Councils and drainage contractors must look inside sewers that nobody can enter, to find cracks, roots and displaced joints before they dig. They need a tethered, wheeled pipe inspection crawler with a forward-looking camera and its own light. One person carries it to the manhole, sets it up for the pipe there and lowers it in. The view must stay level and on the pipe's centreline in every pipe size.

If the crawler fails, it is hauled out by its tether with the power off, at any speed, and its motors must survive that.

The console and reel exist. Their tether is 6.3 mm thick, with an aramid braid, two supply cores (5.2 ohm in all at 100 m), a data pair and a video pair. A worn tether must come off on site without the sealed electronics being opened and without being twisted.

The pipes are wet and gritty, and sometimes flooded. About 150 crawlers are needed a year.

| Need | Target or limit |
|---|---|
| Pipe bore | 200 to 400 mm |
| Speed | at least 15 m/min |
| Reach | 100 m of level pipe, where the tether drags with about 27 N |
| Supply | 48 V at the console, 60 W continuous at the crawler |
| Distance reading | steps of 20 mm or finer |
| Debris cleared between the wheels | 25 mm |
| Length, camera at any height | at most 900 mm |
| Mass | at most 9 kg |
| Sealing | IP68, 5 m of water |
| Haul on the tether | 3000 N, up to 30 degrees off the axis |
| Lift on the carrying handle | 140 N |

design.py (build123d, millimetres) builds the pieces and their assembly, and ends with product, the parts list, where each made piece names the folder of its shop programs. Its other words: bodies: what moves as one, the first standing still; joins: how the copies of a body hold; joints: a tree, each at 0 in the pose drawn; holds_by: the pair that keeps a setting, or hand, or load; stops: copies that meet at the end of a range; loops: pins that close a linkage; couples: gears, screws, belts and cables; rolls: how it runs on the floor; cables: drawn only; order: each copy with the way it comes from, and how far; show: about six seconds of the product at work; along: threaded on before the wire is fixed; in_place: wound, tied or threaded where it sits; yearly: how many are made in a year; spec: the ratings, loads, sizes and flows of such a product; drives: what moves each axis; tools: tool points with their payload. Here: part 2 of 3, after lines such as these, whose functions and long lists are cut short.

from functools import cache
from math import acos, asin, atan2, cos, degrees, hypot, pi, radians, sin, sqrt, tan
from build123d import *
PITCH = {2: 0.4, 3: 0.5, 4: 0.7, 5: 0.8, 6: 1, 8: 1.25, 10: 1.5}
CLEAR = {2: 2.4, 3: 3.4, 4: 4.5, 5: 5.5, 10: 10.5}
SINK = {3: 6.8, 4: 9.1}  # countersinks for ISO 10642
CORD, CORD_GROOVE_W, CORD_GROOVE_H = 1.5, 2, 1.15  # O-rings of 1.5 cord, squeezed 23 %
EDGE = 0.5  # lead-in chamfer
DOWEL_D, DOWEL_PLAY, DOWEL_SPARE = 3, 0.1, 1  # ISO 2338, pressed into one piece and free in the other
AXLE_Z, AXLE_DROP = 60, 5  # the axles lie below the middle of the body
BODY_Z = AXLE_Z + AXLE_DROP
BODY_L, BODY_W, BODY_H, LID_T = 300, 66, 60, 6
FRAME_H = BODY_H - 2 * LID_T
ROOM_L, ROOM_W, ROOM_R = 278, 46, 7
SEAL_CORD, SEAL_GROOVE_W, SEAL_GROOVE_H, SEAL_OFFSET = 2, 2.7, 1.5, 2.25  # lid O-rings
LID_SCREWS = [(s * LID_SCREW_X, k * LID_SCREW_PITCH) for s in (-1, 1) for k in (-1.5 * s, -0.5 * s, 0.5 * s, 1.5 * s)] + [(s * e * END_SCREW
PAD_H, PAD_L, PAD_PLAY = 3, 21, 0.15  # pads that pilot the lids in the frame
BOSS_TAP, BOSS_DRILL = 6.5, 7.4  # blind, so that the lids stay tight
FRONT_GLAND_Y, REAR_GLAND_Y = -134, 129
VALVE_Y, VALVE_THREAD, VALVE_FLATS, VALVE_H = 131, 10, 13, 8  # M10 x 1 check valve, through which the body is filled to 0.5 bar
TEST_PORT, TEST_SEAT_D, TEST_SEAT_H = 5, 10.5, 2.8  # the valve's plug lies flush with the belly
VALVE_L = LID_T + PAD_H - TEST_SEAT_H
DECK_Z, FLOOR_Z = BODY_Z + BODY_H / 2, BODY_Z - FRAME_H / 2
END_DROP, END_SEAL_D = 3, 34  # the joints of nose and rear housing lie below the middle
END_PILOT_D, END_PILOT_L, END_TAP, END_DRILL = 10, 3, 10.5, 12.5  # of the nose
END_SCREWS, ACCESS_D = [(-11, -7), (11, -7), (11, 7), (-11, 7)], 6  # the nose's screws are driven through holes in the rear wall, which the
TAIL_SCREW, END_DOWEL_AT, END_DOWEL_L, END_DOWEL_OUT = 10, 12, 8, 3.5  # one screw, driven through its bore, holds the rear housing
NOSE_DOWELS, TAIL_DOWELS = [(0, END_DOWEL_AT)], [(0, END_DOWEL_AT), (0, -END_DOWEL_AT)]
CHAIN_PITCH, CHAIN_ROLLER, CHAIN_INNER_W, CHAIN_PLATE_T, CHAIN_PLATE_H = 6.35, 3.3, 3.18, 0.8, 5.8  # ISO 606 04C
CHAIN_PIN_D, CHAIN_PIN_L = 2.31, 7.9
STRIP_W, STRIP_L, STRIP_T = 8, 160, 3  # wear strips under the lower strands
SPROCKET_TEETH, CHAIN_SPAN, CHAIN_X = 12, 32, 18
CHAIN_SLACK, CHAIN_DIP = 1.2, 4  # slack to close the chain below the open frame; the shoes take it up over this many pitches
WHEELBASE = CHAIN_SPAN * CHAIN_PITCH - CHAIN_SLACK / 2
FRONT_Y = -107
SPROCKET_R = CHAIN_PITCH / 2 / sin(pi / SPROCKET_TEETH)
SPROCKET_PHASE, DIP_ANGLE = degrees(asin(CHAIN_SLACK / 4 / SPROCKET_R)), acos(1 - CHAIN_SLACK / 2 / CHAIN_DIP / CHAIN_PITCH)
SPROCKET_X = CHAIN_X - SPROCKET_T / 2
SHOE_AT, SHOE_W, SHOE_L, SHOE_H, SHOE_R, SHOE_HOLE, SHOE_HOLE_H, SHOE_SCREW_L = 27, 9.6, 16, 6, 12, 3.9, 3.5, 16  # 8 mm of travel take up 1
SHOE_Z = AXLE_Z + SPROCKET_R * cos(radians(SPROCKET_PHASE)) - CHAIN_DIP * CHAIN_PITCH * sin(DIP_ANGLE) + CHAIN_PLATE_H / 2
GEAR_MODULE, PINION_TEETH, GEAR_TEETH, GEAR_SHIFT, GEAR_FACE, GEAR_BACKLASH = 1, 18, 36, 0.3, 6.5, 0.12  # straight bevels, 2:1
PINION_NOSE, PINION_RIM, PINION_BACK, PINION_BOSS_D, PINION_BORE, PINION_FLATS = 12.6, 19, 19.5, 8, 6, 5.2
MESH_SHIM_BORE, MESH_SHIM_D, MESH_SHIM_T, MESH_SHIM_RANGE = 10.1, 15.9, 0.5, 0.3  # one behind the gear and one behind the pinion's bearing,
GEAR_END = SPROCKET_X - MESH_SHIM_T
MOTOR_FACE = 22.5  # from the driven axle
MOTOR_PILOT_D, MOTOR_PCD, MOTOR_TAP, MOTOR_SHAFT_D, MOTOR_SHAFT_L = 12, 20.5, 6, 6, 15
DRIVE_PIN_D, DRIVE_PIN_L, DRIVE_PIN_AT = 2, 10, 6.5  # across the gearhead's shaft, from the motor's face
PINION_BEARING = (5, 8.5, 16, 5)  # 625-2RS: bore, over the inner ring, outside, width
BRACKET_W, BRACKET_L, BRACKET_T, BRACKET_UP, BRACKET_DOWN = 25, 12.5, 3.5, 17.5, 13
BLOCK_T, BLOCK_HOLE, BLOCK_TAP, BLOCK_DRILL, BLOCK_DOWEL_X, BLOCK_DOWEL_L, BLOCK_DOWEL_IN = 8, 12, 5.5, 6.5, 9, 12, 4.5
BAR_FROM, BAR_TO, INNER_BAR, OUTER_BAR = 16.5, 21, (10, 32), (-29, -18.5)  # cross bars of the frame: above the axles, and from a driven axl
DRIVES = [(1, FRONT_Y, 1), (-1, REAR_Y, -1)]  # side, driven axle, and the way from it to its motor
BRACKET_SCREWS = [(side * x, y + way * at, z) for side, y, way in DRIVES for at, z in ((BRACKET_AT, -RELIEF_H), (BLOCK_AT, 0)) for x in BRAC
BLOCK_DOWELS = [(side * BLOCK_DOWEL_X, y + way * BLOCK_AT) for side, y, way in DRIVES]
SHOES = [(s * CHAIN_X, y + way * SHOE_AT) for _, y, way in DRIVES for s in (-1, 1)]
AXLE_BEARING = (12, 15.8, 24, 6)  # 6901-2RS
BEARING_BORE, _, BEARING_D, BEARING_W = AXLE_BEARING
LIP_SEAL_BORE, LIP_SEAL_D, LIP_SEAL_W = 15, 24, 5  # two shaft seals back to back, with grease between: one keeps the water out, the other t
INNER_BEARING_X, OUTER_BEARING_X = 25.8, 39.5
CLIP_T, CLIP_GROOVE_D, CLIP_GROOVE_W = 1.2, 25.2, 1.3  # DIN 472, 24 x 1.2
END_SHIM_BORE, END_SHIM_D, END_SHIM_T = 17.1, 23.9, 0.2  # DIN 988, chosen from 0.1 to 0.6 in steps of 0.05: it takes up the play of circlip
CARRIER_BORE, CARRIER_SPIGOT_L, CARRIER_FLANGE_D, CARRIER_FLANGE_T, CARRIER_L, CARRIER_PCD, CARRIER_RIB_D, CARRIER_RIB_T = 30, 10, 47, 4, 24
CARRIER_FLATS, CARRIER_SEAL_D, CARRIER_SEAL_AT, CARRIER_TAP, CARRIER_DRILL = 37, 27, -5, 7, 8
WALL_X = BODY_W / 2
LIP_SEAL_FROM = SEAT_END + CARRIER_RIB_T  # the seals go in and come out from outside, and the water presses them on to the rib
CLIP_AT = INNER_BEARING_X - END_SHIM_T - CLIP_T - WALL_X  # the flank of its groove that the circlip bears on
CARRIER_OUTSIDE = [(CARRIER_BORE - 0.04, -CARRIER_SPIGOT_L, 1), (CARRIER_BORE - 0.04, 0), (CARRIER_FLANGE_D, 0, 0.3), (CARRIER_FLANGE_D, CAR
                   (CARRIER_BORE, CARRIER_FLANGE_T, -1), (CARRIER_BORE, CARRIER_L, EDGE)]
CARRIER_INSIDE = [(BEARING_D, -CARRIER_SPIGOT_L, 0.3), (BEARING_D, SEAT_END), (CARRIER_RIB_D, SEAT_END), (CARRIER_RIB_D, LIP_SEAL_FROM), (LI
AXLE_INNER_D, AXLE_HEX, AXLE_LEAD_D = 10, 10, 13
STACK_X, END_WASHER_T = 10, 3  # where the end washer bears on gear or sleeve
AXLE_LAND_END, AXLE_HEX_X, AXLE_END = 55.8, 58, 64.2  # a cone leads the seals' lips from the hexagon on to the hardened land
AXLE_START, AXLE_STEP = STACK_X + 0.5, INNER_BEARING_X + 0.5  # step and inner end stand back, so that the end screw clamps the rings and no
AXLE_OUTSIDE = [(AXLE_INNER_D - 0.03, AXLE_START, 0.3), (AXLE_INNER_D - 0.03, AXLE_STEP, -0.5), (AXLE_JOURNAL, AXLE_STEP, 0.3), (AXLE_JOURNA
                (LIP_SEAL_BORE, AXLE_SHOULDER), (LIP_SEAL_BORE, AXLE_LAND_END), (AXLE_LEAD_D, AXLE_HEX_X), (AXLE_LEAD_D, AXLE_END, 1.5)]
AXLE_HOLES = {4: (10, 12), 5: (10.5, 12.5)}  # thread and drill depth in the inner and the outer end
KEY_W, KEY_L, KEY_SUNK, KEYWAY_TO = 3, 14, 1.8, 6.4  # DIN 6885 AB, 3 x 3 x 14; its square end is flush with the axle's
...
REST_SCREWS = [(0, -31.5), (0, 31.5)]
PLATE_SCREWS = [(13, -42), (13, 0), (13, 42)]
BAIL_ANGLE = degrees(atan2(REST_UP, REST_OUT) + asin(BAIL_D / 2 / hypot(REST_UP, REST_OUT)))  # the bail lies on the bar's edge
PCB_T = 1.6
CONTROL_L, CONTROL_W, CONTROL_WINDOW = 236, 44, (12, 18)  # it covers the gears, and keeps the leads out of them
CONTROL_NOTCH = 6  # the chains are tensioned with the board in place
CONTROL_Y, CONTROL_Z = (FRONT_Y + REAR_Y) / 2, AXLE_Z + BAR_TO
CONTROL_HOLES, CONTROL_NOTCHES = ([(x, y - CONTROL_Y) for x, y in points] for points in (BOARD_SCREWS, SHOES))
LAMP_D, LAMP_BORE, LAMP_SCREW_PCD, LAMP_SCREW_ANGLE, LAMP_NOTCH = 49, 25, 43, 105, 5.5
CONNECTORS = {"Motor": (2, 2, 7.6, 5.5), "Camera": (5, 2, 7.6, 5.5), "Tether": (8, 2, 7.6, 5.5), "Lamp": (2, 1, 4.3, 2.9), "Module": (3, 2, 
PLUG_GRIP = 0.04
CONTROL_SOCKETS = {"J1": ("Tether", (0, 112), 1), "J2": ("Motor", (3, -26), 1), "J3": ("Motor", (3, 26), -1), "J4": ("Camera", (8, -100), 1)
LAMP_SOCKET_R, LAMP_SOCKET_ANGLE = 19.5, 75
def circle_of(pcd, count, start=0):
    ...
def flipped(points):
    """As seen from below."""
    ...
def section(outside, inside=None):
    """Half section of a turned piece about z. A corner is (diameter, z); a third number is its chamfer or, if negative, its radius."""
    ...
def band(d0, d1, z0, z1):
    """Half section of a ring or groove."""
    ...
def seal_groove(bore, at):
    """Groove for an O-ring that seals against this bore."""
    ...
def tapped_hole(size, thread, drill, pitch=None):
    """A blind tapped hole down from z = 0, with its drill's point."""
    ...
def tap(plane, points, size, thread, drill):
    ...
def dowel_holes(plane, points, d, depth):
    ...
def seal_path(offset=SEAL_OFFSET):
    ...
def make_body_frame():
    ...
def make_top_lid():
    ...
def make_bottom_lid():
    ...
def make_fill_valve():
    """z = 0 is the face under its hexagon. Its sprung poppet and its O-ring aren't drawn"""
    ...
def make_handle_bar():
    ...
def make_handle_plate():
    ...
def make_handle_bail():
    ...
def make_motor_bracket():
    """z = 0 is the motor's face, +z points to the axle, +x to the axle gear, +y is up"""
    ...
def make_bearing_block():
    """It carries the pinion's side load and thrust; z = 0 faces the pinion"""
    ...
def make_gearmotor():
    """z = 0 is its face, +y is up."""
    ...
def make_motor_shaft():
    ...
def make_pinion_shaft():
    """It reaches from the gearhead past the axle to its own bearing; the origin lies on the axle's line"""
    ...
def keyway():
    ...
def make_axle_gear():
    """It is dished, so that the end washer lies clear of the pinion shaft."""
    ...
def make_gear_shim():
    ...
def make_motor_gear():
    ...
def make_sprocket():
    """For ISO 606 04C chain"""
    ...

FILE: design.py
def make_chain():
    """It lies in the plane x = 0, round the origin and round (0, WHEELBASE, 0); its links are one solid"""
    wrap = [(-SPROCKET_R * sin(a), SPROCKET_R * cos(a)) for a in (2 * pi * k / SPROCKET_TEETH - radians(SPROCKET_PHASE) for k in range(SPROCKET_TEETH // 2 + 1))]
    run = lambda start, count, angle=0: [(start[0] + k * CHAIN_PITCH * cos(angle), start[1] - k * CHAIN_PITCH * sin(angle)) for k in range(1, count + 1)]
    dip = run(wrap[0], CHAIN_DIP, DIP_ANGLE)
    half = (dip + run(dip[-1], CHAIN_SPAN // 2 - CHAIN_DIP))[::-1] + wrap + run(wrap[-1], CHAIN_SPAN // 2)
    pins = half + [(WHEELBASE - y, z) for y, z in half[-2:0:-1]]
    links = [Location(((a[0] + b[0]) / 2, (a[1] + b[1]) / 2, 0), degrees(atan2(b[1] - a[1], b[0] - a[0]))) for a, b in zip(pins, pins[1:] + pins[:1])]
    with BuildPart() as chain:
        with BuildSketch(Plane.YZ):
            with Locations(pins):
                Circle(CHAIN_ROLLER / 2)
        extrude(amount=CHAIN_INNER_W / 2, both=True)
        with BuildSketch(Plane.YZ):
            with Locations(pins):
                Circle(CHAIN_PIN_D / 2)
        extrude(amount=CHAIN_PIN_L / 2, both=True)
        for layer in (0, 1):
            with BuildSketch([Plane.YZ.offset(s * (CHAIN_INNER_W / 2 + (layer + 0.5) * CHAIN_PLATE_T)) for s in (-1, 1)]):
                with Locations(links[layer::2]):
                    SlotCenterToCenter(CHAIN_PITCH, CHAIN_PLATE_H - 0.6 * layer)
            extrude(amount=CHAIN_PLATE_T / 2, both=True)
    return chain.part


def make_chain_shoe():
    """A set screw pushes it down on the upper strand, and the wall keeps it from turning; z = 0 is its sole"""
    with BuildPart() as shoe:
        with BuildSketch(Plane.YZ):
            Rectangle(SHOE_L, SHOE_H, align=(Align.CENTER, Align.MIN))
            Circle(SHOE_R, align=(Align.CENTER, Align.MIN), mode=Mode.INTERSECT)
        extrude(amount=SHOE_W / 2, both=True)
        with Locations((0, 0, SHOE_H)):
            CounterSinkHole(SHOE_HOLE / 2, SHOE_HOLE / 2 + 0.3, SHOE_HOLE_H, 90)
    return shoe.part


def make_wear_strip():
    with BuildPart() as strip:
        Box(STRIP_W, STRIP_L, STRIP_T, align=(Align.CENTER, Align.CENTER, Align.MIN))
        chamfer(strip.edges().filter_by(Axis.X).group_by(Axis.Z)[-1], STRIP_T / 2)
    return strip.part


def make_bearing_carrier():
    with BuildPart() as carrier:
        revolve(section(CARRIER_OUTSIDE, CARRIER_INSIDE), Axis.Z)
        with BuildSketch():
            Rectangle(CARRIER_FLATS, CARRIER_FLATS)
        extrude(amount=CARRIER_L, both=True, mode=Mode.INTERSECT)
        revolve(seal_groove(CARRIER_BORE, CARRIER_SEAL_AT), Axis.Z, mode=Mode.SUBTRACT)
        revolve(band(BEARING_D - 1, CLIP_GROOVE_D, CLIP_AT, CLIP_AT + CLIP_GROOVE_W), Axis.Z, mode=Mode.SUBTRACT)
        with Locations(circle_of(CARRIER_PCD, 4, 45)):
            Hole(CLEAR[3] / 2)
    return carrier.part


def make_stub_axle():
    """z = 0 is the crawler's middle plane"""
    with BuildPart() as axle:
        revolve(section(AXLE_OUTSIDE), Axis.Z)
        with BuildSketch(Plane.XY.offset(AXLE_HEX_X)):
            Circle(LIP_SEAL_BORE)
            RegularPolygon((AXLE_HEX - 0.05) / 2, 6, major_radius=False, rotation=30, mode=Mode.SUBTRACT)
        extrude(amount=AXLE_END - AXLE_HEX_X, mode=Mode.SUBTRACT)
        add(Pos(AXLE_INNER_D / 2 - KEY_SUNK, 0, AXLE_START) * make_key(), mode=Mode.SUBTRACT)
        tap(Plane((0, 0, AXLE_START), z_dir=(0, 0, -1)), [(0, 0)], 4, *AXLE_HOLES[4])
        tap(Plane.XY.offset(AXLE_END), [(0, 0)], 5, *AXLE_HOLES[5])
    return axle.part


def make_axle_sleeve():
    """It takes the gear's place on the two chain-driven axles, and carries the encoder ring"""
    with BuildPart() as sleeve:
        revolve(section(SLEEVE_OUTSIDE, [(AXLE_INNER_D, 0, 0.3), (AXLE_INNER_D, SLEEVE_L, 0.3)]), Axis.Z)
        extrude(keyway(), SLEEVE_L, mode=Mode.SUBTRACT)
    return sleeve.part


def make_bearing_spacer():
    """It lets the end screw clamp both inner rings"""
    return spacer(BEARING_SPACER_BORE, SLEEVE_D, BEARING_GAP)


def make_axle_washer():
    """Thick enough to bridge the bore of gear or sleeve; z = 0 bears on them"""
    with BuildPart() as washer:
        revolve(section([(SLEEVE_D, 0, 0.3), (SLEEVE_D, END_WASHER_T, 0.3)]), Axis.Z)
        with Locations((0, 0, END_WASHER_T)):
            CounterSinkHole(CLEAR[4] / 2, SINK[4] / 2, END_WASHER_T, 90)
    return washer.part


def bearing_rings(bore, middle, outside, width):
    with BuildPart() as inner:
        revolve(section([(middle, 0), (middle, width)], [(bore, 0, 0.3), (bore, width, 0.3)]), Axis.Z)
    with BuildPart() as outer:
        revolve(section([(outside, 0, 0.3), (outside, width, 0.3)], [(middle + 0.6, 0), (middle + 0.6, width)]), Axis.Z)
    return inner.part, outer.part


def make_key():
    with BuildPart(mode=Mode.PRIVATE) as key:
        with BuildSketch(Plane((0, 0, 0), (0, 0, 1), (1, 0, 0))):
            Rectangle(KEY_L - KEY_W / 2, KEY_W, align=(Align.MIN, Align.CENTER))
            with Locations((KEY_L - KEY_W / 2, 0)):
                Circle(KEY_W / 2)
        extrude(amount=KEY_W)
    return key.part


def make_circlip():
    with BuildPart() as clip:
        with BuildSketch():
            Circle(CLIP_GROOVE_D / 2)
            with Locations((0.5, 0)):
                Circle(10.4, mode=Mode.SUBTRACT)
            with Locations((9.6, 4.2), (9.6, -4.2)):
                Circle(2)
                Circle(0.9, mode=Mode.SUBTRACT)
            Rectangle(CLIP_GROOVE_D, 5, align=(Align.MIN, Align.CENTER), mode=Mode.SUBTRACT)
        extrude(amount=CLIP_T)
    return clip.part


def make_lip_seal():
    """Its open side and main lip face +z."""
    with BuildPart() as seal:
        lips = [(LIP_SEAL_BORE + d, z) for d, z in ((1, 0), (-0.2, 0.4), (1, 1.4), (1, 2.5), (-0.6, 3.5), (1, 4.4), (3, 4.4), (3, 1.6))] + [(CARRIER_RIB_D, 1.6), (CARRIER_RIB_D, LIP_SEAL_W)]
        revolve(section([(LIP_SEAL_D + 0.2, 0, 0.3), (LIP_SEAL_D + 0.2, LIP_SEAL_W, EDGE)], lips), Axis.Z)
    return seal.part


# ================================================================ wheels
def make_wheel_flange():
    with BuildPart() as flange:
        revolve(section(FLANGE_OUTSIDE, FLANGE_INSIDE), Axis.Z)
        with BuildSketch():
            RegularPolygon(AXLE_HEX / 2, 6, major_radius=False, rotation=30)
        extrude(amount=FLANGE_L, mode=Mode.SUBTRACT)
        with Locations(circle_of(WHEEL_PCD, WHEEL_SCREWS)):
            Hole(2)
    return flange.part


def make_hub():
    with BuildPart() as hub:
        revolve(section(HUB_OUTSIDE, HUB_INSIDE), Axis.Z)
        with Locations(circle_of(WHEEL_PCD, WHEEL_SCREWS)):
            Hole(CLEAR[4] / 2)
        tap(Plane.XY.offset(HUB_W), circle_of(ADD_ON_PCD, ADD_ON_HOLES), 4, ADD_ON_TAP, ADD_ON_DRILL)
    return hub.part


def tread(r, inner, crease=0):
    """Half section of the tread out to radius r: a flat crown that rounds away toward the outside, to suit a pipe's wall."""
    with BuildSketch(Plane.XZ, mode=Mode.PRIVATE) as half:
        with BuildLine():
            Polyline((r - SHOULDER_DROP, TYRE_W), (inner, TYRE_W), (inner, 0), (r - CROWN_FROM, 0))
            RadiusArc((r - CROWN_FROM, 0), (r, CROWN_FROM), -CROWN_FROM)
            Line((r, CROWN_FROM), (r, CROWN_TO))
            TangentArc((r, CROWN_TO), (r - SHOULDER_DROP, TYRE_W), tangent=(-sin(radians(crease)), cos(radians(crease))))
        make_face()
    return half.sketch


@cache
def tyre_body():
    """Tread and ribs, solid to the axis."""
    with BuildPart(mode=Mode.PRIVATE) as rib:
        extrude(tread(TYRE_D / 2, HUB_RIM_D / 2), RIB_W / 2, both=True)
        fillet([e for e in rib.edges() if abs(abs(e.center().Y) - RIB_W / 2) < 0.01 and e.center().X > TYRE_D / 2 - SHOULDER_DROP], 2)
    with BuildPart(mode=Mode.PRIVATE) as body:
        revolve(tread(TYRE_D / 2 - RIB_H, 0, CREASE_ANGLE), Axis.Z)
        with PolarLocations(0, RIBS):
            add(rib.part)
    return body.part


def make_tyre():
    with BuildPart() as tyre:
        add(up(-HUB_SUNK) * tyre_body())
        revolve(section([(HUB_D + 1, -HUB_SUNK)] + HUB_OUTSIDE + [(HUB_D + 1, HUB_W + HUB_SUNK)]), Axis.Z, mode=Mode.SUBTRACT)
    return tyre.part


# ================================================================ nose and lift
def make_nose_block():
    """z = 0 lies on the body, +z points ahead, +y is up."""
    with BuildPart() as nose:
        with BuildSketch():
            Rectangle(BODY_W, BODY_H)
        extrude(amount=NOSE_FLANGE_T)
        with BuildSketch():
            Rectangle(NOSE_W, BODY_H)
        extrude(amount=NOSE_L)
        fillet([e for e in nose.edges().filter_by(Axis.Y) if abs(abs(e.center().X) - NOSE_W / 2) + abs(e.center().Z - NOSE_FLANGE_T) < 0.01], NOSE_BLEND)
        with BuildSketch([Plane((s * NOSE_W / 2, *nose_pins()[0]), z_dir=(s, 0, 0)) for s in (-1, 1)]):  # spot faces in the blend
            Circle(NOSE_SEAT_D / 2)
        extrude(amount=NOSE_BLEND, mode=Mode.SUBTRACT)
        joint, back = Pos(0, -END_DROP), Plane((0, -END_DROP, 0), (-1, 0, 0), (0, 0, -1))
        revolve(joint * section([(END_PILOT_D - 0.05, -END_PILOT_L, EDGE), (END_PILOT_D - 0.05, 0)]), Axis.Z.located(joint))
        revolve(joint * end_groove(), Axis.Z.located(joint), mode=Mode.SUBTRACT)
        tap(back, END_SCREWS, 5, END_TAP, END_DRILL)
        dowel_holes(back, NOSE_DOWELS, DOWEL_D, END_DOWEL_L - END_DOWEL_OUT + DOWEL_SPARE)
        with Locations([Plane((0, y, z), z_dir=(1, 0, 0)) for y, z in nose_pins()]):
            Hole(PIN_HOLE / 2)
    return nose.part


def nose_pins():
    return [(PIVOT_A_UP - k * PIVOT_STEP, PIVOT_A_OUT + k * PIVOT_STEP) for k in (0, 1)]


def end_groove():
    return band(END_SEAL_D + CORD - CORD_GROOVE_W, END_SEAL_D + CORD + CORD_GROOVE_W, 0, CORD_GROOVE_H)


def strap(length, far_hole, slot=False):
    with BuildPart() as link:
        with BuildSketch():
            with Locations((length / 2, 0)):
                SlotCenterToCenter(length, LINK_W)
            Circle(LINK_HOLE / 2, mode=Mode.SUBTRACT)
            with Locations((length, 0)):
                Circle(far_hole / 2, mode=Mode.SUBTRACT)
            if slot:
                with Locations(((SLOT_FROM + SLOT_TO) / 2, 0)):
                    SlotCenterToCenter(SLOT_TO - SLOT_FROM, SLOT_W, mode=Mode.SUBTRACT)
        extrude(amount=LINK_T)
    return link.part


def make_plain_link():
    return strap(LINK_L, LINK_HOLE)


def make_slotted_link():
    return strap(LINK_L, LINK_HOLE, slot=True)


def make_brace():
    return strap(BRACE_L, BRACE_HOLE)


def make_pivot_pin():
    with BuildPart() as pin:
        revolve(section(PIN_OUTSIDE), Axis.Z)
    return pin.part


def spacer(bore, outside, length):
    with BuildPart() as collar:
        revolve(section([(outside, 0, 0.3), (outside, length, 0.3)], [(bore, 0), (bore, length)]), Axis.Z)
    return collar.part


def make_disc_spring():
    """At its free height; its nut presses it flatter."""
    with BuildPart() as spring:
        revolve(section([(LINK_W, 0), (LINK_W, DISC_T)], [(SPACER_BORE, DISC_FREE - DISC_T), (SPACER_BORE, DISC_FREE)]), Axis.Z)
    return spring.part


def make_camera_spacer():
    return spacer(SPACER_BORE, SPACER_D, CAMERA_SPACER_L)


# ================================================================ camera
def make_camera_barrel():
    """z = 0 is its back, +y is up."""
    with BuildPart() as barrel:
        revolve(section([(0, 0)] + BARREL_OUTSIDE, BARREL_INSIDE), Axis.Z)
        for plane, flat in ((Plane.XZ, CAMERA_FLAT_X), (Plane.YZ, CAMERA_FLAT_Z)):
            with BuildSketch(plane):
                with Locations([(s * (flat + CAMERA_D / 4), 0) for s in (-1, 1)]):
                    RectangleRounded(CAMERA_D / 2, 2 * CAMERA_FLAT_L, CAMERA_FLAT_R)
            extrude(amount=CAMERA_D / 2, both=True, mode=Mode.SUBTRACT)
        with Locations([Plane((0, y, z), z_dir=(1, 0, 0)) for y, z in CAMERA_PINS]):
            Hole(PIN_HOLE / 2)
        tap(Plane((0, -CAMERA_GLAND_DOWN, 0), z_dir=(0, 0, -1)), [(0, 0)], 8, CAMERA_GLAND_TAP, CAMERA_GLAND_DRILL)
        tap(Plane.XY.offset(BARREL_FLOOR), module_holes(), 2, M2_TAP, M2_DRILL)
        with Locations([Plane((x, y, 0), z_dir=(0, 0, -1)) for x, y in tie_screws()]):
            CounterBoreHole(CLEAR[4] / 2, TIE_SEAT_D / 2, TIE_SEAL_T, BARREL_FLOOR)
        with Locations(Plane((0, CAMERA_PORT_UP, 0), z_dir=(0, 0, -1))):
            Hole(TEST_PORT / 2, WIRE_BORE_FROM)
        dowel_holes(Plane.XY.offset(BARREL_SHOULDER), [BEZEL_DOWEL_AT], BEZEL_DOWEL_D, BEZEL_DOWEL_L - BEZEL_DOWEL_OUT + DOWEL_SPARE)
    return barrel.part


def module_holes():
    return circle_of(MODULE_HOLES * sqrt(2), 4, 45)


def lamp_screws():
    return circle_of(LAMP_SCREW_PCD, 3, LAMP_SCREW_ANGLE)


def tie_screws():
    return circle_of(TIE_PCD, 2, TIE_ANGLE)

def make_bezel():
    with BuildPart() as bezel:
        revolve(section(BEZEL_OUTSIDE, BEZEL_INSIDE), Axis.Z)
        revolve(seal_groove(MOUTH_D, BEZEL_SEAL_AT), Axis.Z, mode=Mode.SUBTRACT)
        revolve(band(WINDOW_D, RETAINER_THREAD + 0.4, WINDOW_BACK - 1, WINDOW_BACK + 1), Axis.Z, mode=Mode.SUBTRACT)
        with Locations([(x, y, BEZEL_L) for x, y in circle_of(LED_PCD, LEDS)]):
            CounterBoreHole(LED_BORE / 2, LED_POCKET_D / 2, LED_POCKET_H)
        with Locations([(x, y, BEZEL_BACK + LED_COLLAR_H) for x, y in circle_of(LED_PCD, LEDS)]):
            Cylinder(LED_COLLAR_D / 2, LED_COLLAR_H, align=(Align.CENTER, Align.CENTER, Align.MAX), mode=Mode.SUBTRACT)
        back = Plane((0, 0, BEZEL_BACK), (1, 0, 0), (0, 0, -1))
        tap(back, flipped(lamp_screws()), 2, M2_TAP, M2_DRILL)
        tap(back, flipped(tie_screws()), 4, TIE_TAP, TIE_DRILL)
        dowel_holes(back.offset(BEZEL_BACK + BEZEL_SPIGOT_L), flipped([BEZEL_DOWEL_AT]), BEZEL_DOWEL_D + DOWEL_PLAY, BEZEL_DOWEL_OUT)
    return bezel.part


def make_window_retainer():
    with BuildPart() as retainer:
        revolve(section(RETAINER_OUTSIDE, [(RETAINER_BORE, 0), (RETAINER_BORE, RETAINER_L)]), Axis.Z)
        with Locations(circle_of(RETAINER_PIN_PCD, 2)):
            Hole(RETAINER_PIN_D / 2, RETAINER_PIN_H)
    return retainer.part


def make_led():
    with BuildPart() as led:
        revolve(section([(5.8, 0), (5.8, 1), (5, 1), (5, 8.6, -2.4)]), Axis.Z)
        with BuildSketch():
            with GridLocations(LED_LEAD_PITCH, 0, 2, 1):
                Rectangle(0.5, 0.5)
        extrude(amount=-4.5)
    return led.part


def make_led_potting():
    """Clear resin that seals the gap round an LED, at the bottom of its pocket."""
    return ring(5.02, LED_POCKET_D - 0.02, 1.2)


def make_camera_module():
    """Its own header, on the back, takes 12 V, ground and video."""
    header = make_socket(*CONNECTORS["Module"])
    with BuildPart() as module:
        with BuildSketch():
            RectangleRounded(MODULE_W, MODULE_W, 2)
            with Locations(module_holes()):
                Circle(1.1, mode=Mode.SUBTRACT)
        extrude(amount=PCB_T)
        with BuildSketch():
            Rectangle(16, 16)
        extrude(amount=7)
        revolve(section([(14, 7), (14, 16), (12, 16), (12, 23), (14, 23), (14, MODULE_LENS_L + PCB_T, EDGE)], [(0, 7), (0, MODULE_LENS_L + PCB_T)]), Axis.Z)
        add(FLIP * up(CONNECTORS["Module"][2]) * header)
    return module.part


def make_module_post():
    with BuildPart() as post:
        with BuildSketch():
            RegularPolygon(2, 6, major_radius=False)
        extrude(amount=MODULE_POST_L)
        with BuildSketch():
            Circle(1)
        extrude(amount=-4)
        with Locations((0, 0, MODULE_POST_L)):
            Hole(1, 4.5)
    return post.part


# ================================================================ rear housing and tether
def make_rear_housing():
    """z = 0 lies on the body, +z points aft, +y is down."""
    with BuildPart() as housing:
        revolve(section(TAIL_OUTSIDE, TAIL_INSIDE), Axis.Z)
        revolve(band(MOUTH_THREAD - 2, MOUTH_THREAD + 0.4, TAIL_L - MOUTH_END, TAIL_L - MOUTH_THREAD_END), Axis.Z, mode=Mode.SUBTRACT)
        revolve(end_groove(), Axis.Z, mode=Mode.SUBTRACT)
        dowel_holes(Plane((0, 0, 0), (1, 0, 0), (0, 0, -1)), TAIL_DOWELS, DOWEL_D, END_DOWEL_L - END_DOWEL_OUT + DOWEL_SPARE)
        dowel_holes(Plane.XY.offset(TAIL_SEAT), [PLUG_DOWEL_AT], DOWEL_D, PLUG_DOWEL_L - PLUG_DOWEL_OUT + DOWEL_SPARE)
        tap(Plane.XY.offset(TAIL_FLOOR), panel_screws(), 3, BOSS_TAP, BOSS_DRILL)
        with Locations(Rot(0, 0, -90 - OUTLET_LEAN) * Plane((OUTLET_SEAT, 0, OUTLET_AT), (0, 0, 1), (1, 0, 0)).location):
            Box(OUTLET_FLAT_L, NECK_D, NECK_D / 2, align=(Align.CENTER, Align.CENTER, Align.MIN), mode=Mode.SUBTRACT)
            Hole(GLANDS["Outlet gland"][0] / 2, OUTLET_SEAT - 3)
    return housing.part


def panel_screws():
    return circle_of(PANEL_PCD, 4, 45)


def panel_part(front_d):
    """Flange, front and solder cups of the tether's plug or socket; z = 0 lies on the panel. Contacts and gasket aren't drawn"""
    with BuildPart(mode=Mode.PRIVATE) as part:
        with BuildSketch():
            RectangleRounded(PANEL_W, PANEL_W, 3)
            with Locations(panel_screws()):
                Circle(CLEAR[3] / 2, mode=Mode.SUBTRACT)
        extrude(amount=PANEL_T)
        revolve(section([(PANEL_BACK_D - 0.04, -PANEL_BACK_L, EDGE), (PANEL_BACK_D - 0.04, 0), (front_d, 0), (front_d, PANEL_FRONT, EDGE)]), Axis.Z)
    return part.part


def make_tail_socket():
    bore = PANEL_NOSE_D + 0.2
    with BuildPart() as socket:
        add(panel_part(PANEL_SHELL_D))
        revolve(section([(bore, PANEL_T), (bore, PANEL_FRONT - EDGE), (bore + 2 * EDGE, PANEL_FRONT)]), Axis.Z, mode=Mode.SUBTRACT)
        with BuildSketch(Plane.XY.offset(PANEL_T)):
            Rectangle(PANEL_SHELL_D / 2 - 0.9, PANEL_KEY + 0.2, align=(Align.MIN, Align.CENTER))
        extrude(amount=PANEL_GAP, mode=Mode.SUBTRACT)
    return socket.part


def make_tail_plug():
    with BuildPart() as plug:
        add(panel_part(PANEL_NOSE_D))
        Box(PANEL_SHELL_D / 2 - 1.1, PANEL_KEY, PANEL_GAP, align=(Align.MIN, Align.CENTER, Align.MIN))
    return plug.part


def make_plug_body():
    """z = 0 lies on the rear housing's seat"""
    with BuildPart() as body:
        revolve(section(PLUG_BODY_OUTSIDE, PLUG_BODY_INSIDE), Axis.Z)
        tap(Plane((0, 0, 0), (1, 0, 0), (0, 0, -1)), panel_screws(), FLOAT_THREAD, M2_TAP, M2_DRILL)
        with Locations(Plane((*PLUG_DOWEL_AT, 0), z_dir=(0, 0, -1))):
            CounterSinkHole((DOWEL_D + DOWEL_PLAY) / 2, DOWEL_D / 2 + EDGE, PLUG_FLANGE_T, 90)
    return body.part


def make_rear_cap():
    with BuildPart() as cap:
        revolve(section(CAP_OUTSIDE, CAP_INSIDE), Axis.Z)
        revolve(seal_groove(TAIL_MOUTH_D, CAP_SEAL_AT), Axis.Z, mode=Mode.SUBTRACT)
        revolve(band(SPIGOT_RELIEF_D, MOUTH_THREAD + 1, -SPIGOT_LAND - SPIGOT_RELIEF, -SPIGOT_LAND), Axis.Z, mode=Mode.SUBTRACT)
        with BuildSketch(Plane.XY.offset(CAP_FLATS_FROM)):
            Circle(CAMERA_D / 2)
            Rectangle(CAP_FLATS, CAMERA_D + 1, mode=Mode.SUBTRACT)
        extrude(amount=CAP_L, mode=Mode.SUBTRACT)
    return cap.part


def make_anchor_cone():
    """It wedges the tether's aramid braid in the plug body"""
    with BuildPart() as cone:
        revolve(section(ANCHOR_OUTSIDE, [(TETHER_BORE, -ANCHOR_COLLAR, EDGE), (TETHER_BORE, ANCHOR_L, EDGE)]), Axis.Z)
    return cone.part


def make_tether_stem():
    with BuildPart() as stem:
        revolve(section(STEM_OUTSIDE, [(TETHER_BORE, -STEM_THREAD_L), (TETHER_BORE, STEM_L)]), Axis.Z)
        with BuildSketch(Plane.XY.offset(STEM_HEX_FROM)):
            Circle(STEM_BAND_D)
            RegularPolygon(STEM_HEX / 2, 6, major_radius=False, mode=Mode.SUBTRACT)
        extrude(amount=STEM_L - STEM_HEX_FROM, mode=Mode.SUBTRACT)
        revolve(band(STEM_RELIEF_D, STEM_THREAD + 1, -STEM_RELIEF_L, 0), Axis.Z, mode=Mode.SUBTRACT)
        revolve(seal_groove(STEM_D, STEM_SEAL_AT), Axis.Z, mode=Mode.SUBTRACT)
        size, pitch = GLANDS["Tether gland"][:2]
        add(up(STEM_L) * tapped_hole(size, STEM_TAP, STEM_DRILL, pitch), mode=Mode.SUBTRACT)
    return stem.part


def make_gland(thread, pitch, length, flats, height, bore):
    """Hexagon body and domed cap nut; its thread points to -z. The sealing insert that grips the cable and the O-ring under the hexagon aren't drawn"""
    corners = flats / cos(radians(30))
    with BuildPart() as gland:
        with BuildSketch():
            RegularPolygon(flats / 2, 6, major_radius=False)
        extrude(amount=height)
        revolve(section([(flats, 0), (corners, 0.6), (corners, 2.6), (flats - 2, 3.2), (flats - 2, 4.5), (corners, 5.5), (corners, 0.72 * height), (flats - 0.2, 0.72 * height + 1), (flats - 0.2, height, -flats / 5)]), Axis.Z, mode=Mode.INTERSECT)
        revolve(section([(thread, -length, EDGE), (thread, 0)]), Axis.Z)
        Hole(bore / 2)
    return gland.part


# ================================================================ boards and connectors
def make_control_board():
    with BuildPart() as board:
        with BuildSketch():
            RectangleRounded(CONTROL_W, CONTROL_L, 3)
            RectangleRounded(*CONTROL_WINDOW, 2, mode=Mode.SUBTRACT)
            for x, y in CONTROL_NOTCHES:
                SlotCenterPoint((x * CONTROL_W / 2 / CHAIN_X, y), (x, y), CONTROL_NOTCH, mode=Mode.SUBTRACT)
            with Locations(CONTROL_HOLES):
                Circle(1.6, mode=Mode.SUBTRACT)
        extrude(amount=PCB_T)
    return board.part


def make_lamp_board():
    """Its underside lies on the bezel."""
    with BuildPart() as board:
        with BuildSketch():
            Circle(LAMP_D / 2)
            Circle(LAMP_BORE / 2, mode=Mode.SUBTRACT)
            with Locations(flipped(lamp_screws())):
                Circle(1.1, mode=Mode.SUBTRACT)
            with Locations(flipped(tie_screws())):
                Circle(LAMP_NOTCH / 2, mode=Mode.SUBTRACT)
            with Locations([p for s in (-1, 1) for p in circle_of(LED_PCD + s * LED_LEAD_PITCH, LEDS)]):
                Circle(0.45, mode=Mode.SUBTRACT)
        extrude(amount=PCB_T)
    return board.part


def make_socket(pins, pitch, length, thick):
    """A shrouded header with a keyway; its mouth is z = 0 and faces +z."""
    with BuildPart() as socket:
        Box((pins + 1) * pitch, thick, length, align=(Align.CENTER, Align.CENTER, Align.MAX))
        Box((pins + 1) * pitch - 1, thick - 1, 0.6 * length, align=(Align.CENTER, Align.CENTER, Align.MAX), mode=Mode.SUBTRACT)
        Box(pitch, thick / 2, 0.6 * length, align=(Align.CENTER, Align.MIN, Align.MAX), mode=Mode.SUBTRACT)
    return socket.part


def make_plug(pins, pitch, length, thick):
    with BuildPart() as plug:
        Box((pins + 1) * pitch - 1 + PLUG_GRIP, thick - 1 + PLUG_GRIP, 0.6 * length, align=(Align.CENTER, Align.CENTER, Align.MAX))
        Box(pitch - 0.1, thick / 2, 0.6 * length, align=(Align.CENTER, Align.MIN, Align.MAX))
        Box((pins + 1) * pitch, thick - 1, 2, align=(Align.CENTER, Align.CENTER, Align.MIN))
    return plug.part


# ================================================================ bought fasteners and seals
def with_socket(profile, key, top, depth):
    with BuildPart() as screw:
        revolve(section(profile), Axis.Z)
        with BuildSketch(Plane.XY.offset(top)):
            RegularPolygon(key / 2, 6, major_radius=False)
        extrude(amount=-depth, mode=Mode.SUBTRACT)
    return screw.part


@cache
def cap_screw(d, length):
    head, key = {2: (3.8, 1.5), 3: (5.5, 2.5), 4: (7, 3), 5: (8.5, 4), 10: (16, 8)}[d]
    return with_socket([(d, -length, min(0.12 * d, 0.6)), (d, 0), (head, 0), (head, d, 0.09 * d)], key, d, 0.55 * d)


@cache
def sunk_screw(d, length):
    head, key = {3: (6.72, 2), 4: (8.96, 2.5)}[d]
    return with_socket([(d, -length, 0.1 * d), (d, (d - head) / 2), (head, 0)], key, 0, 0.44 * d)


@cache
def button_screw(d, length):
    head, key = {3: (5.7, 2), 5: (9.5, 3)}[d]
    return with_socket([(d, -length, 0.12 * d), (d, 0), (head, 0), (head, 0.55 * d, -0.45 * d)], key, 0.55 * d, 0.35 * d)


def make_float_screw():
    """z = 0 is the end of its shoulder, which stops on the plug body."""
    head = FLOAT_L + FLOAT_HEAD_H
    return with_socket([(FLOAT_THREAD, -FLOAT_THREAD_L, 0.24), (FLOAT_THREAD, 0), (FLOAT_D, 0), (FLOAT_D, FLOAT_L), (FLOAT_HEAD_D, FLOAT_L), (FLOAT_HEAD_D, head, 0.2)], 2, head, 1.2)


@cache
def dowel(d, length):
    with BuildPart() as pin:
        revolve(section([(d, 0, d / 10), (d, length, d / 10)]), Axis.Z)
    return pin.part


@cache
def lock_nut(d):
    flats, body, height = {5: (8, 4.7, 6.2), 8: (13, 6.8, 9.2)}[d]
    with BuildPart() as nut:
        with BuildSketch():
            RegularPolygon(flats / 2, 6, major_radius=False)
        extrude(amount=height)
        revolve(section([(flats, 0), (1.16 * flats, d / 10), (1.16 * flats, body - d / 10), (0.94 * flats, body), (0.94 * flats, height, -d / 6)]), Axis.Z, mode=Mode.INTERSECT)
        Hole(d / 2)
    return nut.part


@cache
def ring(bore, outside, thick):
    with BuildPart() as washer:
        revolve(band(bore, outside, 0, thick), Axis.Z)
    return washer.part


@cache
def o_ring(bore):
    with BuildPart() as seal:
        Torus((bore + CORD) / 2, CORD / 2)
    return seal.part


def make_lid_seal():
    with BuildPart() as seal:
        w, l, r = seal_path()
        with BuildLine() as path:
            FilletPolyline((w / 2, -l / 2), (w / 2, l / 2), (-w / 2, l / 2), (-w / 2, -l / 2), radius=r, close=True)
        with BuildSketch(Plane.XZ):
            with Locations((w / 2, 0)):
                Circle(SEAL_CORD / 2)
        sweep(path=path.wire())
    return seal.part


def make_desiccant(size=(24, 60, 4)):
    with BuildPart() as pack:
        Box(*size, align=(Align.CENTER, Align.CENTER, Align.MIN))
        fillet(pack.edges().group_by(Axis.Z)[-1], 2)
    return pack.part


def make_cable_elbow():
    """The moulded bodies of the camera cable's angled plug and its socket, mated."""
    with BuildPart() as elbow:
        with BuildLine() as path:
            FilletPolyline((0, -ELBOW_LEG), (0, 0), (ELBOW_L, 0), radius=ELBOW_R)
        with BuildSketch(Plane.XZ.offset(ELBOW_LEG)):
            Circle(ELBOW_D / 2)
        sweep(path=path.wire())
    return elbow.part


def make_coupling_ring():
    with BuildPart() as coupling:
        revolve(section([(COUPLING_D, 0, 1), (COUPLING_D, COUPLING_L, 1.2)], [(ELBOW_D + 2.5, 0), (ELBOW_D + 2.5, 2), (ELBOW_D, 2), (ELBOW_D, COUPLING_L - 2), (ELBOW_D + 2.5, COUPLING_L - 2), (ELBOW_D + 2.5, COUPLING_L)]), Axis.Z)
        revolve(band(COUPLING_D - 0.8, COUPLING_D + 1, 3, 4), Axis.Z, mode=Mode.SUBTRACT)
    return coupling.part


# ================================================================ places
FLIP = Rot(180, 0, 0)
SIDES = (1, -1)  # left, right


def up(z):
    return Pos(0, 0, z)


def across(point, side, x=0, turn=0):
    """On an axis across the crawler, x from its middle, with +z outward."""
    return Pos(point) * Rot(0, 90 * side, 0) * Rot(0, 0, turn) * up(x)


def on_axles(x, turned=0, which=(0, 1, 2, 3)):
    """On the axles, turned with the carrier (0), the axle (1), the flange (2) or the wheel (3)."""
    return [across((0, AXLES[k][1], AXLE_Z), AXLES[k][0], x, (0, *AXLES[k][2:])[turned]) for k in which]


def on_pivots(points, x):
    return [across(p, side, x) for p in points for side in SIDES]


def link_places(start, way, x):
    return [Plane(start + Vector(x if side > 0 else -x - LINK_T, 0, 0), way, (1, 0, 0)).location for side in SIDES]


DRIVEN, CHAINED = (0, 3), (1, 2)  # which axles carry the gears, and which the encoder rings
DRIVE_LINES = [Plane((0, y, AXLE_Z), (side, 0, 0), (0, -way, 0)).location for side, y, way in DRIVES]
MOTORS, BLOCKS = ([line * up(z) for line in DRIVE_LINES] for z in (-MOTOR_FACE, PINION_BACK))
PINIONS = [line * Rot(0, 0, (180 - GEAR_TEETH * AXLES[k][2]) / PINION_TEETH) for line, k in zip(DRIVE_LINES, DRIVEN)]
VALVE = Pos(0, VALVE_Y, FLOOR_Z + PAD_H)
NOSE = Location((0, -BODY_L / 2, BODY_Z), (90, 0, 0))
NOSE_JOINT = NOSE * Pos(0, -END_DROP)
CAMERA = Location(CAMERA_AT, (90, 0, 0))
BEZEL = CAMERA * up(BARREL_L)
LAMP = BEZEL * up(BEZEL_BACK) * FLIP
MODULE = CAMERA * up(BARREL_FLOOR + MODULE_POST_L)
OUTLET_WAY = Vector(-sin(radians(OUTLET_LEAN)), 0, cos(radians(OUTLET_LEAN)))
TAIL = Location((0, TAIL_Y, TAIL_Z), (-90, 0, 0))
OUTLET = Vector(0, TAIL_Y + OUTLET_AT, TAIL_Z) + OUTLET_WAY * OUTLET_SEAT
CAP, PLUG_BODY = TAIL * up(TAIL_L), TAIL * up(TAIL_SEAT)
TAIL_SOCKET, TAIL_PLUG = TAIL * up(TAIL_FLOOR), PLUG_BODY * FLIP
STEM = CAP * up(CAP_L - STEM_SUNK)
HANDLE = Pos(HANDLE_X, HANDLE_Y, DECK_Z)
CONTROL = Pos(0, CONTROL_Y, CONTROL_Z)
BRACE_X = CAMERA_FLAT_X + SHIM_T
LINK_OUT = LINK_X + LINK_T
LED_PLACES = [BEZEL * Rot(0, 0, 360 * k / LEDS) * Pos(LED_PCD / 2, 0) for k in range(LEDS)]
SOCKETS = {kind: [] for kind in CONNECTORS}
for kind, (x, y), way in CONTROL_SOCKETS.values():
    SOCKETS[kind].append(CONTROL * Plane((x, y, PCB_T + CONNECTORS[kind][3] / 2), (-way, 0, 0), (0, way, 0)).location)
SOCKETS["Module"].append(MODULE * FLIP * up(CONNECTORS["Module"][2]))
SOCKETS["Lamp"].append(LAMP * Rot(0, 0, LAMP_SOCKET_ANGLE) * Pos(LAMP_SOCKET_R, 0, PCB_T + CONNECTORS["Lamp"][2]))

if __name__ == "__main__":
    carrier, axle, sprocket, flange, hub, tyre = make_bearing_carrier(), make_stub_axle(), make_sprocket(), make_wheel_flange(), make_hub(), make_tyre()
    bracket, motor, shaft, pinion, gear, sleeve, chain = make_motor_bracket(), make_gearmotor(), make_motor_shaft(), make_motor_gear(), make_axle_gear(), make_axle_sleeve(), make_chain()
    key, clip, lip_seal, lid_seal, led, potting, post, coupling = make_key(), make_circlip(), make_lip_seal(), make_lid_seal(), make_led(), make_led_potting(), make_module_post(), make_coupling_ring()
    plain, slotted, brace, pin, camera_spacer, disc_spring = make_plain_link(), make_slotted_link(), make_brace(), make_pivot_pin(), make_camera_spacer(), make_disc_spring()
    glands = {name: make_gland(*sizes) for name, sizes in GLANDS.items()}
    sockets, plugs = ({kind: make(*sizes) for kind, sizes in CONNECTORS.items()} for make in (make_socket, make_plug))
    (inner_ring, outer_ring), (pinion_inner_ring, pinion_outer_ring) = bearing_rings(*AXLE_BEARING), bearing_rings(*PINION_BEARING)
    bearing_spacer, end_washer, block, pinion_shaft, shoe = make_bearing_spacer(), make_axle_washer(), make_bearing_block(), make_pinion_shaft(), make_chain_shoe()
    set_screw = with_socket([(4, -SHOE_SCREW_L, 0.48), (4, 0)], 2, 0, 2.5)
    bearings = [place for k in range(4) for x in (INNER_BEARING_X, OUTER_BEARING_X) for place in on_axles(x, 0, [k])]
    assembly = Compound(children=[
        up(BODY_Z) * make_body_frame(),  # Body frame-1
        up(DECK_Z - LID_T) * make_top_lid(),  # Top lid-1
        up(FLOOR_Z) * make_bottom_lid(),  # Bottom lid-1
        *[up(BODY_Z + s * (FRAME_H / 2 - SEAL_GROOVE_H + SEAL_CORD / 2)) * lid_seal for s in (1, -1)],  # Lid seal
        *[up(BODY_Z) * side * Pos(x, y, BODY_H / 2) * sunk_screw(3, 12) for side in (Location(), FLIP) for x, y in LID_SCREWS],  # Lid screw
        VALVE * make_fill_valve(),  # Fill valve-1
        *[place * FLIP * button_screw(TEST_PORT, 6) for place in (VALVE * up(-VALVE_L), CAMERA * Pos(0, CAMERA_PORT_UP))],  # Test plug
        Pos(0, CONTROL_Y, FLOOR_Z) * make_desiccant(),  # Desiccant-1
        HANDLE * make_handle_plate(),  # Handle plate-1
        HANDLE * up(HANDLE_H) * Rot(0, BAIL_ANGLE, 0) * make_handle_bail(),  # Handle bail-1
        Pos(REST_X, HANDLE_Y, DECK_Z + PLATE_T) * make_handle_bar(),  # Handle bar-1
        *[HANDLE * Pos(x, y, PLATE_T) * button_screw(3, 6) for x, y in PLATE_SCREWS],  # Handle screw
        *[Pos(REST_X + x, HANDLE_Y + y, DECK_Z + PLATE_T + REST_H) * sunk_screw(3, 12) for x, y in REST_SCREWS],  # Bar screw
        Pos(0, REAR_GLAND_Y, DECK_Z) * Rot(0, 0, 30) * glands["Rear gland"],  # Rear gland-1
        *[place * glands["Small gland"] for place in (Pos(0, FRONT_GLAND_Y, DECK_Z), CAMERA * Pos(0, -CAMERA_GLAND_DOWN) * FLIP)],  # Small gland
        *[place * bracket for place in MOTORS],  # Motor bracket
        *[place * motor for place in MOTORS],  # Gearmotor
        *[place * up(-MOTOR_FACE) * shaft for place in PINIONS],  # Motor shaft
        *[place * Pos(0, DRIVE_PIN_L / 2, DRIVE_PIN_AT - MOTOR_FACE) * Rot(90, 0, 0) * dowel(DRIVE_PIN_D, DRIVE_PIN_L) for place in PINIONS],  # Drive pin
        *[place * pinion_shaft for place in PINIONS],  # Pinion shaft
        *[place * pinion for place in PINIONS],  # Motor gear
        *[place * pinion_inner_ring for place in BLOCKS],  # Pinion inner ring
        *[place * pinion_outer_ring for place in BLOCKS],  # Pinion outer ring
        *[place * up(PINION_BEARING[3]) * ring(MESH_SHIM_BORE, MESH_SHIM_D, MESH_SHIM_T) for place in BLOCKS],  # Pinion shim
        *[place * block for place in BLOCKS],  # Bearing block
        *[Pos(x, y, AXLE_Z + BRACKET_UP - BLOCK_DOWEL_IN) * dowel(DOWEL_D, BLOCK_DOWEL_L) for x, y in BLOCK_DOWELS],  # Block dowel
        *[place * Pos(x, y, BRACKET_T) * sunk_screw(3, 8) for place in MOTORS for x, y in circle_of(MOTOR_PCD, 4, 45)],  # Motor screw
        *[up(AXLE_Z + BAR_TO) * Pos(at) * sunk_screw(3, 8) for at in BRACKET_SCREWS],  # Bracket screw
        *[Pos(side * CHAIN_X, FRONT_Y, AXLE_Z) * chain for side in SIDES],  # Chain
        *[Pos(x, y, SHOE_Z) * shoe for x, y in SHOES],  # Chain shoe
        *[Pos(x, y, SHOE_Z + SHOE_H - SHOE_HOLE_H + SHOE_SCREW_L) * set_screw for x, y in SHOES],  # Shoe screw

        *[Pos(side * CHAIN_X, CONTROL_Y, FLOOR_Z) * make_wear_strip() for side in SIDES],  # Wear strip
        *[place * carrier for place in on_axles(WALL_X)],  # Bearing carrier
        *[place * o_ring(CARRIER_SEAL_D) for place in on_axles(WALL_X + CARRIER_SEAL_AT)],  # Carrier seal
        *[place * Pos(x, y) * cap_screw(3, 10) for place in on_axles(WALL_X + CARRIER_FLANGE_T) for x, y in circle_of(CARRIER_PCD, 4, 45)],  # Carrier screw
        *[place * way * lip_seal for place in on_axles(WALL_X + LIP_SEAL_FROM + LIP_SEAL_W) for way in (FLIP, Location())],  # Lip seal
        *[place * outer_ring for place in bearings],  # Outer ring
        *[place * inner_ring for place in bearings],  # Inner ring
        *[place * bearing_spacer for place in on_axles(INNER_BEARING_X + BEARING_W)],  # Bearing spacer
        *[place * ring(END_SHIM_BORE, END_SHIM_D, END_SHIM_T) for place in on_axles(INNER_BEARING_X - END_SHIM_T)],  # Bearing shim
        *[place * clip for place in on_axles(WALL_X + CLIP_AT)],  # Circlip
        *[place * axle for place in on_axles(0, 1)],  # Stub axle
        *[place * Pos(AXLE_INNER_D / 2 - KEY_SUNK, 0) * key for place in on_axles(AXLE_START, 1)],  # Key
        *[place * sprocket for place in on_axles(SPROCKET_X, 1)],  # Sprocket
        *[place * make_gear_shim() for place in on_axles(GEAR_END, 1, DRIVEN)],  # Gear shim
        *[place * gear for place in on_axles(0, 1, DRIVEN)],  # Axle gear
        *[place * sleeve for place in on_axles(STACK_X, 1, CHAINED)],  # Axle sleeve
        *[place * ring(MAGNET_BORE, MAGNET_D, MAGNET_T) for place in on_axles(MAGNET_X, 1, CHAINED)],  # Encoder ring
        *[place * FLIP * end_washer for place in on_axles(STACK_X)],  # Axle washer
        *[place * FLIP * sunk_screw(4, 12) for place in on_axles(STACK_X - END_WASHER_T)],  # Axle screw
        *[place * flange for place in on_axles(FLANGE_X, 2)],  # Wheel flange
        *[place * ring(CENTRE_WASHER_BORE, CENTRE_WASHER_D, CENTRE_WASHER_T) for place in on_axles(FLANGE_X + FLANGE_L)],  # Centre washer
        *[place * cap_screw(5, 10) for place in on_axles(FLANGE_X + FLANGE_L + CENTRE_WASHER_T)],  # Centre screw
        *[place * hub for place in on_axles(HUB_X, 3)],  # Hub
        *[place * tyre for place in on_axles(HUB_X, 3)],  # Tyre
        *[place * Pos(x, y) * cap_screw(4, 10) for place in on_axles(HUB_X + HUB_FLOOR, 3) for x, y in circle_of(WHEEL_PCD, WHEEL_SCREWS)],  # Wheel screw
        NOSE * make_nose_block(),  # Nose block-1
        *[place * up(CORD_GROOVE_H - CORD / 2) * o_ring(END_SEAL_D) for place in (NOSE_JOINT, TAIL)],  # End seal
        *[place * Pos(x, y, -END_DOWEL_OUT) * dowel(DOWEL_D, END_DOWEL_L) for place, points in ((NOSE_JOINT, NOSE_DOWELS), (TAIL, TAIL_DOWELS)) for x, y in points],  # End dowel
        *[NOSE_JOINT * Pos(x, y, (ROOM_L - BODY_L) / 2) * FLIP * button_screw(5, 20) for x, y in END_SCREWS],  # End screw
        *[across(p, 1) * pin for p in PIVOTS],  # Pivot pin
        *[place * disc_spring for place in on_pivots(PIVOTS, LINK_OUT + SHIM_T)],  # Disc spring
        *[place * lock_nut(8) for place in on_pivots(PIVOTS, LINK_OUT + SHIM_T + DISC_FITTED)],  # Pivot nut
        *[place * ring(PIN_HOLE, SPACER_D, NOSE_SPACER_L) for place in on_pivots((PIVOT_A, PIVOT_B), NOSE_W / 2)],  # Nose spacer
        *[place * camera_spacer for place in on_pivots([PIVOT_D_AT], CAMERA_FLAT_X)],  # Camera spacer
        *[place * ring(SPACER_BORE, LINK_W, SHIM_T) for place in on_pivots(PIVOTS, LINK_X - SHIM_T) + on_pivots([PIVOT_C], CAMERA_FLAT_X) + on_pivots(PIVOTS, LINK_OUT)],  # Friction washer
        *[place * plain for place in link_places(PIVOT_B, ALONG, LINK_X)],  # Plain link
        *[place * slotted for place in link_places(PIVOT_A, ALONG, LINK_X)],  # Slotted link
        *[place * brace for place in link_places(PIVOT_C, CLAMP - PIVOT_C, BRACE_X)],  # Brace
        *[place * ring(BUSH_BORE, LINK_HOLE + 0.06, LINK_T) for place in on_pivots((PIVOT_B, PIVOT_C, PIVOT_A, PIVOT_D_AT), LINK_X) + on_pivots([PIVOT_C], BRACE_X)],  # Pivot bush
        *[place * ring(5.3, 10, SHIM_T) for place in on_pivots([CLAMP], LINK_X - SHIM_T)],  # Clamp shim
        *[place * ring(5.3, 10, 1) for place in on_pivots([CLAMP], LINK_OUT)],  # Clamp washer
        *[place * cap_screw(5, 16) for place in on_pivots([CLAMP], LINK_OUT + 1)],  # Clamp screw
        *[place * FLIP * lock_nut(5) for place in on_pivots([CLAMP], BRACE_X)],  # Clamp nut
        CAMERA * make_camera_barrel(),  # Camera barrel-1
        BEZEL * make_bezel(),  # Bezel-1
        CAMERA * Pos(*BEZEL_DOWEL_AT, BARREL_SHOULDER + BEZEL_DOWEL_OUT - BEZEL_DOWEL_L) * dowel(BEZEL_DOWEL_D, BEZEL_DOWEL_L),  # Bezel dowel-1
        *[CAMERA * Pos(x, y) * ring(CLEAR[4], TIE_SEAL_D, TIE_SEAL_T) for x, y in tie_screws()],  # Bezel screw seal
        *[CAMERA * Pos(x, y) * FLIP * cap_screw(4, TIE_L) for x, y in tie_screws()],  # Bezel screw
        CAMERA * Pos(CAMERA_PACK_X, 0, BARREL_FLOOR) * make_desiccant(CAMERA_PACK),  # Camera desiccant-1
        BEZEL * up(BEZEL_SEAL_AT) * o_ring(MOUTH_D - CORD_GROOVE_H - CORD),  # Spigot seal-1
        BEZEL * up(WINDOW_SEAT + CORD_GROOVE_H - CORD / 2) * o_ring(WINDOW_SEAL_D),  # Window seal-1
        BEZEL * up(WINDOW_BACK) * ring(0, WINDOW_D, WINDOW_T),  # Window-1
        BEZEL * up(WINDOW_BACK - RETAINER_L) * make_window_retainer(),  # Window retainer-1
        *[place * up(BEZEL_BACK + LED_COLLAR_H - 1) * led for place in LED_PLACES],  # LED
        *[place * up(BEZEL_L - LED_POCKET_H) * potting for place in LED_PLACES],  # LED potting
        LAMP * make_lamp_board(),  # Lamp board-1
        *[LAMP * Pos(x, y, PCB_T) * cap_screw(2, 6) for x, y in flipped(lamp_screws())],  # Lamp screw
        *[CAMERA * Pos(x, y, BARREL_FLOOR) * post for x, y in module_holes()],  # Module post
        MODULE * make_camera_module(),  # Camera module-1
        *[MODULE * Pos(x, y, PCB_T) * cap_screw(2, 5) for x, y in module_holes()],  # Module screw
        ELBOW.location * make_cable_elbow(),  # Cable elbow-1
        *[Plane(ELBOW_AT + ELBOW.x_dir * at, z_dir=ELBOW.x_dir * way).location * coupling for at, way in ((ELBOW_R + COUPLING_L, -1), (ELBOW_L - COUPLING_L, 1))],  # Coupling ring
        TAIL * make_rear_housing(),  # Rear housing-1
        TAIL * up(TAIL_BORE_FROM) * cap_screw(TAIL_SCREW, 20),  # Tail screw-1
        TAIL_SOCKET * make_tail_socket(),  # Tail socket-1
        TAIL_PLUG * make_tail_plug(),  # Tail plug-1
        *[TAIL_SOCKET * Pos(x, y, PANEL_T) * cap_screw(3, 8) for x, y in panel_screws()],  # Panel screw
        *[TAIL_PLUG * Pos(x, y) * make_float_screw() for x, y in panel_screws()],  # Float screw
        PLUG_BODY * Pos(*PLUG_DOWEL_AT, PLUG_DOWEL_OUT - PLUG_DOWEL_L) * dowel(DOWEL_D, PLUG_DOWEL_L),  # Plug dowel-1
        PLUG_BODY * make_plug_body(),  # Plug body-1
        Plane(OUTLET, z_dir=OUTLET_WAY).location * glands["Outlet gland"],  # Outlet gland-1
        CAP * make_rear_cap(),  # Rear cap-1
        CAP * up(CAP_SEAL_AT) * o_ring(TAIL_MOUTH_D - CORD_GROOVE_H - CORD),  # Cap seal-1
        PLUG_BODY * up(ANCHOR_AT) * make_anchor_cone(),  # Anchor cone-1
        STEM * up(STEM_SEAL_AT) * o_ring(STEM_SEAL_D),  # Stem seal-1
        STEM * make_tether_stem(),  # Tether stem-1
        STEM * up(STEM_L) * Rot(0, 0, 20) * glands["Tether gland"],  # Tether gland-1
        CONTROL * make_control_board(),  # Control board-1
        *[CONTROL * Pos(x, y, PCB_T) * cap_screw(3, 6) for x, y in CONTROL_HOLES],  # Board screw
        *[place * sockets["Motor"] for place in SOCKETS["Motor"]],  # Motor socket
        *[place * plugs["Motor"] for place in SOCKETS["Motor"]],  # Motor plug
        *[place * plugs["Module"] for place in SOCKETS["Module"]],  # Module plug
        *[place * sockets["Camera"] for place in SOCKETS["Camera"]],  # Camera socket
        *[place * plugs["Camera"] for place in SOCKETS["Camera"]],  # Camera plug
        *[place * sockets["Tether"] for place in SOCKETS["Tether"]],  # Tether socket
        *[place * plugs["Tether"] for place in SOCKETS["Tether"]],  # Tether plug
        *[place * sockets["Lamp"] for place in SOCKETS["Lamp"]],  # Lamp socket
        *[place * plugs["Lamp"] for place in SOCKETS["Lamp"]],  # Lamp plug
    ])


# ================================================================ product
def copies(name, first, last=None):
    return [f"{name}-{k}" for k in range(first, (last or first) + 1)]


def share(name, k, each):
    """The k-th lot of so many copies."""
    return copies(name, (k - 1) * each + 1, k * each)


def made(folder, material, finish, **more):
    return {"folder": folder, "material": material, "finish": finish, **more}


def bought(name, material, finish, **more):
    return {"bought": name, "material": material, "finish": finish, **more}


def thread(male, d, z0, z1, pitch=None, x=0, y=0):
    return {"male": male, "d": d, "pitch": pitch or PITCH[d], "from": [x, y, z0], "to": [x, y, z1]}


def put(names, way, travel, **more):
    return {"put": names if isinstance(names, list) else [names], "from": list(way), "travel": travel, **more}


def group(name, first, *steps):
    return {"group": name, "steps": [{"put": first if isinstance(first, list) else [first]}, *steps]}


def point(place, x=0, y=0, z=0):
    return list((place * Pos(x, y, z)).position)


def z_of(place, sign=1):
    return list(Plane(place).z_dir * sign)


def plug_end(body, kind, k, sign):
    """Where a lead leaves (1) or enters (-1) a plug."""
    return [body, point(SOCKETS[kind][k], z=2), z_of(SOCKETS[kind][k], sign)]


ALU, STAINLESS, CHROME, GEAR_STEEL, ALLOY, BRASS, NBR, ACETAL = "aluminium 6061-T6", "stainless steel 304", "stainless steel 420", "case-hardening steel 16MnCr5", "alloy steel 42CrMo4", "brass C360", "rubber NBR", "acetal (POM)"
YELLOW, BLACK = "#e3a51e paint", "#2f2d31 paint"
X, UP, DOWN, FORE, AFT = (1, 0, 0), (0, 0, 1), (0, 0, -1), (0, -1, 0), (0, 1, 0)
MOTOR_UNIT = "coreless DC motor 26x42, 24 V 20 W at 8000 rpm, two side leads, with 83:1 planetary gearhead (3 N m, ball bearings, cross-drilled shaft)"
HANDLE_UNIT = "folding chest handle 106 mm, stainless"
COUPLING_UNIT = "sealed in-line cable coupling, 5 poles, IP68"
WHEELS = ["front left", "rear left", "front right", "rear right"]
SIDE_NAMES = ["left", "right"]
BOARD_SOCKETS = ["Tether socket-1", "Motor socket-1", "Motor socket-2", "Camera socket-1"]
BUSHED = {"Plain link": (0, 1), "Slotted link": (2, 3), "Brace": (4,)}  # which pairs of bushes sit in which links
# N m a side: the motor's 24 mN m at 0.95 A (35 mN m at the bridges' limit of 1.4 A) x 83 x 0.7 in the gearhead x 2 x 0.95 in the greased bevels
WHEEL_TORQUE, WHEEL_PEAK, WHEEL_RPM = 2.6, 3.8, 47


def wheel_body(k):
    inner = [f"Axle gear-{1 + k // 4}", f"Gear shim-{1 + k // 4}"] if k - 1 in DRIVEN else [f"Axle sleeve-{k - 1}", f"Encoder ring-{k - 1}"]
    own = ("Stub axle", "Bearing spacer", "Key", "Sprocket", "Axle washer", "Axle screw", "Wheel flange", "Centre washer", "Centre screw", "Hub", "Tyre")
    return [f"{name}-{k}" for name in own] + inner + share("Inner ring", k, 2) + share("Wheel screw", k, WHEEL_SCREWS)
